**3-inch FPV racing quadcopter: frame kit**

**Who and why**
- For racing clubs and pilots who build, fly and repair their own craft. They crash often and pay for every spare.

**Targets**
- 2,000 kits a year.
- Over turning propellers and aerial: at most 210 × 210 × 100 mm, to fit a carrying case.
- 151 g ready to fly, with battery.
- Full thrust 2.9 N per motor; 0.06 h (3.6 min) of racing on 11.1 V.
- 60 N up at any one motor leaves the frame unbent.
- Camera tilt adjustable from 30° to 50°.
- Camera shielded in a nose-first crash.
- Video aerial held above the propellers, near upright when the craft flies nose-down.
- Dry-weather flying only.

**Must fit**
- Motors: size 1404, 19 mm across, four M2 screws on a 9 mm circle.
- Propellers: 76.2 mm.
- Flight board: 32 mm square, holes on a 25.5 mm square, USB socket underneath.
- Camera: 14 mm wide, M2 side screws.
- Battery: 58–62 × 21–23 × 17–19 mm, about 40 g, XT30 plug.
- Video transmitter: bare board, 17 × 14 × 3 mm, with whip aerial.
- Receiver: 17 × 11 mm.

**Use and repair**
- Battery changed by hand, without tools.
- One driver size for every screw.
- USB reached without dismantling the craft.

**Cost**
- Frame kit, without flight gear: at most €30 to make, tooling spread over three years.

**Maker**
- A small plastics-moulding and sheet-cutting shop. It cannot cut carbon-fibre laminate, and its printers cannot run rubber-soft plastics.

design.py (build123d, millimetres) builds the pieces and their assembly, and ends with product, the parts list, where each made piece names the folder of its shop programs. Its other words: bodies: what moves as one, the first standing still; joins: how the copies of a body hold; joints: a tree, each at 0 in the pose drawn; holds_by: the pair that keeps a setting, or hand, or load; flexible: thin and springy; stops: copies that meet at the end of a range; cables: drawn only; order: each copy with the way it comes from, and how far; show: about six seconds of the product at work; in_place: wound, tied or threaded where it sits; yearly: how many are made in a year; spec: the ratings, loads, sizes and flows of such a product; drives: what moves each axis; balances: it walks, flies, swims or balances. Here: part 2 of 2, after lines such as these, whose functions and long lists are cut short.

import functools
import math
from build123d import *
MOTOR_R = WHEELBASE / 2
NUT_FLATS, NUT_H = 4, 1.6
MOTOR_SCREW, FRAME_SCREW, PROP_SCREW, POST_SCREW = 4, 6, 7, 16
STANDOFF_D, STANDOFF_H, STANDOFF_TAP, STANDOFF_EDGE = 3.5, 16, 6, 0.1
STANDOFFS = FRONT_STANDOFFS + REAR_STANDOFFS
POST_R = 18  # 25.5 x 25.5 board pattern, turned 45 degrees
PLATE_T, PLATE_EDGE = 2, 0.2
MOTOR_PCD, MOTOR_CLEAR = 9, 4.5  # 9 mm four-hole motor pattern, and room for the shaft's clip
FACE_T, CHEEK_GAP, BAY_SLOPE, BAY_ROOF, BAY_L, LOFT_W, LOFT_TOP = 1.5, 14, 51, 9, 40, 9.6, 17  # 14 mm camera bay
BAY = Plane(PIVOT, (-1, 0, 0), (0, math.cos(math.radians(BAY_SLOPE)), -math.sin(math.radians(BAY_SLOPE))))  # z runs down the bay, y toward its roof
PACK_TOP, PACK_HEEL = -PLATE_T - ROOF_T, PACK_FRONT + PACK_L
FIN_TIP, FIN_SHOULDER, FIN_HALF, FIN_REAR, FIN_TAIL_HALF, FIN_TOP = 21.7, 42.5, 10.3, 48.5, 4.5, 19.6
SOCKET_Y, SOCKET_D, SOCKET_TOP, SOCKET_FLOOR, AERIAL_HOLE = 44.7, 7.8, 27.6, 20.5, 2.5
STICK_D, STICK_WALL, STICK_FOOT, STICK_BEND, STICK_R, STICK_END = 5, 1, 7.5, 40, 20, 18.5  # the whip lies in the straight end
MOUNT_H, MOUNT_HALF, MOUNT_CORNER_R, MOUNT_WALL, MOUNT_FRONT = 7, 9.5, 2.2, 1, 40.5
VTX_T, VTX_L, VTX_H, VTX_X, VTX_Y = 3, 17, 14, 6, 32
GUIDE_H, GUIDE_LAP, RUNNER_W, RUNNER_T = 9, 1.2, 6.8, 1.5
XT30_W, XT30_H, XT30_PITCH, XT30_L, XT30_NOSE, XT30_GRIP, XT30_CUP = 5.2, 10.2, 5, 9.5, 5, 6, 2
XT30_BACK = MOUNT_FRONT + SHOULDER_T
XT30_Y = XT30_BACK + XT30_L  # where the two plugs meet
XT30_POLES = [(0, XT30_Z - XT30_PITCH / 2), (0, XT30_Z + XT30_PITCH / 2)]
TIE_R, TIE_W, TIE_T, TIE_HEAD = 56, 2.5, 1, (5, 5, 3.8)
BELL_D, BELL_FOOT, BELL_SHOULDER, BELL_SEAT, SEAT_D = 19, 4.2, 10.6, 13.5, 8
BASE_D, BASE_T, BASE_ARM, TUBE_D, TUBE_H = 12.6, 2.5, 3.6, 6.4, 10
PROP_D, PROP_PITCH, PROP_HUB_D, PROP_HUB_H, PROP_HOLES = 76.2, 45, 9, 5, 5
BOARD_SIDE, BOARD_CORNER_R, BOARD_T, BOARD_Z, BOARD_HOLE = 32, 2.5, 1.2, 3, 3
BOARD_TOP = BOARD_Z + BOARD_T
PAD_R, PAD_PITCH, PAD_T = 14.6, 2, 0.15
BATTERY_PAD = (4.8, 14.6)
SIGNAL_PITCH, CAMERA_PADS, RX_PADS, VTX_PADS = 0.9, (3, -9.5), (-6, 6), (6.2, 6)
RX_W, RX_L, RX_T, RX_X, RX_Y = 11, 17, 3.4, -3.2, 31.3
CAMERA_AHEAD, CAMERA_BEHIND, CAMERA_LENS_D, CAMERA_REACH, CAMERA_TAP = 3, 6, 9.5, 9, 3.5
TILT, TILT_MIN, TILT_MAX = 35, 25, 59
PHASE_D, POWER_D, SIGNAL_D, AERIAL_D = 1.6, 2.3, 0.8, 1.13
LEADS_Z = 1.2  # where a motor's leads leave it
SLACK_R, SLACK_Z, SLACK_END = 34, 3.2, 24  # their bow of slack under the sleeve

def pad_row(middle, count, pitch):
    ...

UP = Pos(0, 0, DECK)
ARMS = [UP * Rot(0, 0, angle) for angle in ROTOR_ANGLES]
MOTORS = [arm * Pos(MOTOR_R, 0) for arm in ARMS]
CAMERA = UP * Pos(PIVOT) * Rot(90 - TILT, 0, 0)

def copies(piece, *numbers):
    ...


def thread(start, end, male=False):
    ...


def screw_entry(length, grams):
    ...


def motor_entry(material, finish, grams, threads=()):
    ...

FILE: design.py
def spot(place, x=0, y=0, z=0):
    return [round(v, 3) for v in (place * Pos(x, y, z)).position]


def lead(d, colour, *stations, place=UP):
    """A silicone wire through (point, direction) stations on the frame."""
    return {"d": d, "finish": f"{colour} rubber", "through": [["frame", spot(place, *at), spot(Location((0, 0, 0), place.orientation), *way)] for at, way in stations]}


FORE, AFT, RISE, FALL, INWARD = (0, -1, 0), (0, 1, 0), (0, 0, 1), (0, 0, -1), (-1, 0, 0)
ON_PAD = BOARD_TOP + PAD_T


def motor_leads():
    under_pad = BOARD_Z - PAD_T - PHASE_D / 2
    stations = [(MOTOR_R - BELL_D / 2 + 1, LEADS_Z), (TIE_R - 2, PHASE_D / 2), (SLACK_R, SLACK_Z), (SLACK_END, PHASE_D / 2)]  # along the arm, and height
    return [lead(PHASE_D, "black", *[((r, k * PHASE_D, z), INWARD) for r, z in stations], *[((r, k * PAD_PITCH, under_pad), INWARD) for r in (PAD_R + 3, PAD_R)], place=arm) for arm in ARMS for k in (-1, 0, 1)]


def power_leads():
    """From the pack, over the heel strap and round a half circle to its plug; and from the craft's plug, with a bow of slack, to the board."""
    leads, cups, mouth = [], XT30_BACK - XT30_CUP, XT30_Y + XT30_GRIP
    for side, colour, (_, z), low, bow in zip((1, -1), ("red", "black"), XT30_POLES, ((5.5, -10), (-2, -10.5)), ((0.8, 28, 7.4), (-2.6, 28, 11))):
        start, end = Vector(low[0], mouth, low[1]), Vector(0, mouth, z)
        middle = (start + end) / 2
        turn = Axis((0, 0, 0), (start - middle).cross(Vector(AFT)))
        loop = [(middle + (start - middle).rotate(turn, angle), Vector(AFT).rotate(turn, angle)) for angle in range(0, 181, 45)]
        leads.append(lead(POWER_D, colour, ((low[0], PACK_HEEL, low[1]), AFT), *loop))
        leads.append(lead(POWER_D, colour, ((0, cups, z), FORE), (bow, (side * 0.12, -1, 0)), ((side * BATTERY_PAD[0], BATTERY_PAD[1], ON_PAD + POWER_D / 2), (side * 0.3, -1, -z / 20))))
    return leads


def signal_leads():
    leads, on_pad = [], ON_PAD + SIGNAL_D / 2
    for (x, y), colour in zip(pad_row(CAMERA_PADS, 3, SIGNAL_PITCH), ("red", "black", "yellow")):
        wire = lead(SIGNAL_D, colour, ((x - 0.4, -24.5, 8.8), (0, 1, 0.55)), ((x, -POST_R, 10.2), AFT), ((x, y, on_pad), (0, 1, -0.2)))
        wire["through"].insert(0, ["camera", spot(CAMERA, x - 0.4, CHEEK_GAP / 2, -1.5), spot(Rot(90 - TILT, 0, 0), 0, 1, 0)])
        leads.append(wire)
    for (x, y), colour in zip(pad_row(RX_PADS, 4, SIGNAL_PITCH), ("red", "black", "white", "yellow")):
        leads.append(lead(SIGNAL_D, colour, ((x, RX_Y - RX_L / 2 + 3, RX_T), (0, -1, 1)), ((x - 1, 16, 8.5), FORE), ((x, y, on_pad), (0, -1, -0.3))))
    for k, ((x, y), colour) in enumerate(zip(pad_row(VTX_PADS, 4, SIGNAL_PITCH), ("red", "black", "yellow", "green"))):
        leads.append(lead(SIGNAL_D, colour, ((VTX_X, VTX_Y - VTX_L / 2, GUIDE_H + 1 + k * SIGNAL_PITCH), FORE), ((x, 15, 9 + k / 2), (0, -1, -0.4)), ((x, y, on_pad), (0, -1, -0.3))))
    return leads


def aerial():
    """From the transmitter up the stick to the end of its bend, where the whip begins."""
    top, foot, bend = RUNNER_T + VTX_H, SOCKET_FLOOR + STICK_FOOT, math.radians(STICK_BEND)
    whip = (0, SOCKET_Y + STICK_R * (1 - math.cos(bend)), foot + STICK_R * math.sin(bend))
    return lead(AERIAL_D, "black", ((VTX_X - VTX_T / 2, VTX_Y - 4, top - 0.8), (-0.6, 1, 0.3)), ((0, MOUNT_FRONT - 1.5, top - 1.2), AFT), ((0, SOCKET_Y, FIN_TOP), RISE), ((0, SOCKET_Y, foot), RISE), (whip, (0, math.sin(bend), math.cos(bend))))


MOTOR_FIXED = [copies("Motor base", n) + copies("Motor stator", n) + copies("Motor windings", n) + copies("Motor bearing", 2 * n - 1, 2 * n) for n in (1, 2, 3, 4)]
MOTOR_TURNING = [copies("Motor bell", n) + copies("Motor magnets", n) + copies("Motor shaft", n) for n in (1, 2, 3, 4)]
PROPELLERS = ["Clockwise propeller-1", "Anticlockwise propeller-1", "Anticlockwise propeller-2", "Clockwise propeller-2"]
ROTOR_NAMES = ["rear right rotor", "front right rotor", "rear left rotor", "front left rotor"]
SPINS = (-1, 1, 1, -1)
CAMERA_BACK = [round(v, 4) for v in BAY.z_dir]


def spin(*turns):
    """The rotors' angles after so many turns each."""
    return {name: way * 360 * n for name, way, n in zip(ROTOR_NAMES, SPINS, turns)}


product = {
    "name": "3-inch FPV racing quadcopter",
    "yearly": 2000,
    "pieces": {
        "Base plate": {"folder": "base_plate", "material": "aluminium 7075-T6", "finish": "black anodised", "threads": [thread((x, y, 0), (x, y, -PLATE_T)) for x, y in STANDOFFS]},
        "Shell": {"folder": "shell", "material": "PC", "finish": "#283034 plastic"},  # smoked, and a little translucent
        "Nose": {"folder": "nose", "material": "TPU", "finish": "#141414 plastic"},
        "Pouch": {"folder": "pouch", "material": "TPU", "finish": "#141414 plastic"},
        "Fin": {"folder": "fin", "material": "TPU", "finish": "#141414 plastic"},
        "Transmitter mount": {"folder": "transmitter_mount", "material": "TPU", "finish": "#141414 plastic"},
        "Stick": {"folder": "stick", "material": "PA6", "finish": "#e6e4dc plastic"},
        "Cable tie": {"bought": "cable tie 2.5 x 100, nylon, 80 N", "material": "pa66", "finish": "#101010 plastic", "grams": 0.2, "flexible": True},
        "Standoff": {"bought": "knurled aluminium standoff M2 x 16, outside 3.5", "material": "aluminium 6061-T6", "finish": "black anodised", "grams": 0.35,
                     "threads": [thread((0, 0, 0), (0, 0, STANDOFF_TAP)), thread((0, 0, STANDOFF_H), (0, 0, STANDOFF_H - STANDOFF_TAP))]},
        "Frame screw": screw_entry(FRAME_SCREW, 0.2),
        "Camera screw": screw_entry(FRAME_SCREW, 0.2),
        "Post": screw_entry(POST_SCREW, 0.4),
        "Motor screw": screw_entry(MOTOR_SCREW, 0.15),
        "Propeller screw": screw_entry(PROP_SCREW, 0.2),
        "Nut": {"bought": "nylon hexagon nut M2", "material": "pa66", "finish": "black plastic", "grams": 0.02, "threads": [thread((0, 0, 0), (0, 0, NUT_H))]},
        "Grommet": {"bought": "silicone damping grommet M2 for a 3 mm hole", "material": "silicone", "finish": "orange rubber", "grams": 0.1},
        "Main board": {"bought": "all-in-one flight controller board 25.5 x 25.5, F411 with gyroscope, four 20 A speed controllers, 5 V 2 A regulator, 2 to 4 cells", "material": "FR4", "finish": "#23262a plastic", "grams": 7},
        "Capacitor": {"bought": "low-ESR electrolytic capacitor 220 uF 25 V, 6.3 x 11", "material": "aluminium", "finish": "#1c2440 plastic", "grams": 0.6},
        "Receiver": {"bought": "2.4 GHz radio receiver module 5 V 0.1 A with ceramic aerial, sleeved", "material": "FR4", "finish": "#cfcab8 plastic", "grams": 1},
        "Video transmitter": {"bought": "5.8 GHz video transmitter module 25 mW with pit mode, 5 V 0.3 A, with whip aerial, bare board", "material": "FR4", "finish": "#2f5a45 plastic", "grams": 2},
        "Power plug": {"bought": "XT30U male plug, 15 A, 30 A peak", "material": "PA6", "finish": "yellow plastic", "grams": 0.8},
        "Battery plug": {"bought": "XT30U female plug, 15 A, 30 A peak", "material": "PA6", "finish": "yellow plastic", "grams": 0.9},
        "Battery": {"bought": "lithium polymer battery pack 3S 11.1 V 520 mAh 80C", "material": "lithium polymer", "finish": "#3a3d42 plastic", "grams": 40},
        "Camera": {"bought": "FPV nano camera 14 x 14, 1.8 mm lens, M2 brass inserts, 5 V 0.12 A", "material": "ABS", "finish": "#0c0e14 plastic", "grams": 3.5,
                   "threads": [thread((side * CHEEK_GAP / 2, 0, 0), (side * (CHEEK_GAP / 2 - CAMERA_TAP), 0, 0)) for side in (1, -1)]},
        "Motor base": motor_entry("aluminium 7075", "black anodised", 1.1, [thread(spot(hole), spot(hole, z=BASE_T)) for hole in PolarLocations(MOTOR_PCD / 2, 4, 45)]),
        "Motor bearing": motor_entry("bearing steel", "steel", 0.2),
        "Motor stator": motor_entry("silicon steel", "#4d6b55 paint", 1.9),
        "Motor windings": motor_entry("copper", "copper", 1.7),
        "Motor bell": motor_entry("aluminium 7075", "#3a3c40 paint", 1.2, [thread(spot(hole, z=BELL_SEAT), spot(hole, z=BELL_SEAT - 2.5)) for hole in PolarLocations(PROP_HOLES / 2, 4)]),  # anodised grey
        "Motor magnets": motor_entry("neodymium in steel", "steel", 2.5),
        "Motor shaft": motor_entry("steel", "steel", 0.4),
        "Clockwise propeller": {"bought": "three-blade propeller 3 x 1.8 inch, clockwise, 1.5 bore", "material": "PC", "finish": "clear", "grams": 1.3},
        "Anticlockwise propeller": {"bought": "three-blade propeller 3 x 1.8 inch, anticlockwise, 1.5 bore", "material": "PC", "finish": "clear", "grams": 1.3},
    },
    "bodies": {
        "frame": ["Base plate-1"],
        "camera": ["Camera-1", *copies("Camera screw", 1, 2)],
        **{name: [*MOTOR_TURNING[k], PROPELLERS[k], *copies("Propeller screw", 2 * k + 1, 2 * k + 2)] for k, name in enumerate(ROTOR_NAMES)},
    },
    "joins": [
        ["Stick-1", "Fin-1", "press"],
        ["Battery-1", "Pouch-1", "snap"],  # the heel strap springs up behind it
        ["Transmitter mount-1", "Standoff-3", "press"],
        ["Transmitter mount-1", "Standoff-4", "press"],
        ["Nose-1", "Standoff-1", "press"],
        ["Nose-1", "Standoff-2", "press"],
        ["Battery plug-1", "Power plug-1", "press"],  # held by its sprung contacts, and pulled by hand
        ["Power plug-1", "Transmitter mount-1", "clamp"],
        ["Video transmitter-1", "Transmitter mount-1", "clamp"],
        ["Receiver-1", "Base plate-1", "glue"],  # double-sided foam tape
        ["Capacitor-1", "Main board-1", "solder"],
        *[[tie, "Shell-1", "tie"] for tie in copies("Cable tie", 1, 2, 3, 4)],
    ],
    "joints": [
        *[{"name": name, "type": "hinge", "on": "frame", "moves": name, "at": spot(motor, z=BELL_SEAT), "axis": [0, 0, 1]} for name, motor in zip(ROTOR_NAMES, MOTORS)],
        {"name": "camera tilt", "type": "hinge", "on": "frame", "moves": "camera", "at": spot(CAMERA), "axis": [-1, 0, 0], "range": [TILT_MIN - TILT, TILT_MAX - TILT], "holds_by": ["Camera screw-1", "Nose-1"]},
    ],
    # Tilted down, the lens meets the lower rim of the nose's opening and the case the inside of its face; tilted up, the case lands flat on the two lugs.
    "stops": [{"joint": "camera tilt", "at": end - TILT, "between": ["Camera-1", "Nose-1"]} for end in (TILT_MIN, TILT_MAX)],
    # 2.1 mN m per ampere at 8 A steady and 12 A peak. Speed is without load: 4500 Kv at 11.1 V is 50,000 rpm.
    # With its propeller a motor hovers at about 15,000 rpm and 2 mN m, and reaches 37,000 rpm, 14 mN m and 2.4 N.
    "drives": [{"joint": name, "by": [f"Motor stator-{n}", f"Motor magnets-{n}"], "rated": 0.017, "peak": 0.025, "speed": 300000} for n, name in enumerate(ROTOR_NAMES, 1)],
    "balances": True,
    # Electrics
    # 11.1 V rail: the 3S pack (520 mAh, 41 A) feeds the board's battery pads through the XT30 pair (15 A, 30 A peak) and two 18 AWG
    #   leads; the capacitor lies across the pads. The propellers set the draw: 7 A a motor at full throttle, 28 A in all, in bursts
    #   of seconds. The pack holds only 67 s of that, and over a flight of 3.6 minutes the mean is 7 A. A fresh pack would give 34 A,
    #   so the throttle is limited to 90% in the settings. As usual on such racers there is no fuse and no protection circuit: the speed
    #   controllers cut a stalled motor, the board warns of low voltage, and the pack is charged off the craft on a balancing charger.
    # Motors: each has one of the board's four 20 A speed controllers and three 24 AWG wires, which lie under its sleeve and end on pads
    #   under the board. 8 A and 12 A peak are phase currents; the peak flows in spooling up, at part duty, when the pack gives less.
    #   The controller brakes it and reads its speed from the back-EMF, so there is no brake or encoder to wire.
    # 5 V rail: the board's 2 A regulator feeds the camera (0.12 A; 5 V, ground, video), the receiver (0.1 A; 5 V, ground, two serial
    #   wires) and the video transmitter (0.3 A; 5 V, ground, video, control), whose coax runs up the stick. The transmitter waits in
    #   pit mode until the craft is armed; in flight, air comes in at the nose and the side arches, passes both its faces and leaves at the tail.
    # USB: the board's socket looks down through the plate and the pouch, and takes its plug whenever the pack is out.
    # Sensors: gyroscope, accelerometer, voltage divider and current shunt are on the board.
    # Stop: the radio's arming switch or a lost link cuts all four controllers; pulling the XT30 takes all power away.
    "cables": [*motor_leads(), *power_leads(), *signal_leads(), aerial()],
    # The lower frame screws are run into the plate until their heads just seat on the pouch; each is then held while its standoff is
    # locked down on the plate. The loose motors' wires are soldered under the board on the bench; the board goes on its posts, and only
    # then are the motors screwed to their pads. The other leads are soldered to its top once nose and mount are seated, and the motors
    # are tried before the propellers go on. The heel strap is pulled down by its tab while the pack slides in.
    "order": [
        {"put": ["Base plate-1"]},
        {"put": copies("Post", 1, 2, 3, 4), "from": FALL, "travel": 35},
        {"put": copies("Nut", 1, 2, 3, 4), "from": RISE, "travel": 16},
        {"put": ["Pouch-1"], "from": FALL, "travel": 10},
        {"put": copies("Frame screw", 1, 2, 3, 4), "from": FALL, "travel": 25},
        {"put": copies("Standoff", 1, 2, 3, 4), "from": RISE, "travel": 10},
        {"group": "board", "steps": [
            {"put": ["Main board-1"]},
            {"put": copies("Grommet", 1, 2, 3, 4), "from": RISE, "travel": 8},
            {"put": ["Capacitor-1"], "from": RISE, "travel": 8}]},
        {"put": ["@board"], "from": RISE, "travel": 20},
        {"put": copies("Nut", 5, 6, 7, 8), "from": RISE, "travel": 10},
        *[{"put": fixed + turning, "from": RISE, "travel": 10} for fixed, turning in zip(MOTOR_FIXED, MOTOR_TURNING)],
        {"put": copies("Motor screw", *range(1, 17)), "from": FALL, "travel": 10},
        {"put": ["Receiver-1"], "from": RISE, "travel": 20},
        {"group": "nose", "steps": [
            {"put": ["Nose-1"]},
            {"put": ["Camera-1"], "from": CAMERA_BACK, "travel": 35},
            {"put": ["Camera screw-1"], "from": [1, 0, 0], "travel": 10},
            {"put": ["Camera screw-2"], "from": [-1, 0, 0], "travel": 10}]},
        {"put": ["@nose"], "from": RISE, "travel": 40},
        {"put": ["Transmitter mount-1"], "from": RISE, "travel": 20},
        {"put": ["Video transmitter-1", "Power plug-1"], "from": RISE, "travel": 20},
        {"put": ["Shell-1"], "from": RISE, "travel": 30},
        {"put": ["Fin-1"], "from": RISE, "travel": 10},
        {"put": copies("Frame screw", 5, 6, 7, 8), "from": RISE, "travel": 20},
        {"put": copies("Cable tie", 1, 2, 3, 4), "in_place": "tied"},
        {"put": ["Stick-1"], "from": RISE, "travel": 15},
        {"put": PROPELLERS, "from": RISE, "travel": 10},
        {"put": copies("Propeller screw", *range(1, 9)), "from": RISE, "travel": 10},
        {"put": ["Battery-1"], "from": AFT, "travel": 65},
        {"put": ["Battery plug-1"], "from": AFT, "travel": 12},
    ],
    "show": [
        {"move": {"camera tilt": TILT_MAX - TILT}, "seconds": 0.8},
        {"move": {"camera tilt": TILT_MIN - TILT}, "seconds": 0.8},
        {"move": {"camera tilt": 0}, "seconds": 0.4},
        {"move": spin(2, 2, 2, 2), "seconds": 1.2},  # armed
        {"move": spin(6, 6, 6, 6), "seconds": 1, "steady": True},  # hover
        {"move": spin(11, 9, 11, 9), "seconds": 1, "steady": True},  # the rear pair speeds up: pitch forward
        {"move": spin(14, 14, 16, 12), "seconds": 1, "steady": True},  # one diagonal speeds up: yaw
    ],
    "spec": {
        "grams": 151,  # ready to fly, with the pack
        "volts": 11.1,
        "run_hours": 0.06,
        "loads": [{"on": base, "newtons": 2.9, "way": RISE} for base in copies("Motor base", 1, 2, 3, 4)],  # full thrust on a fresh pack, without the throttle limit
    },
}
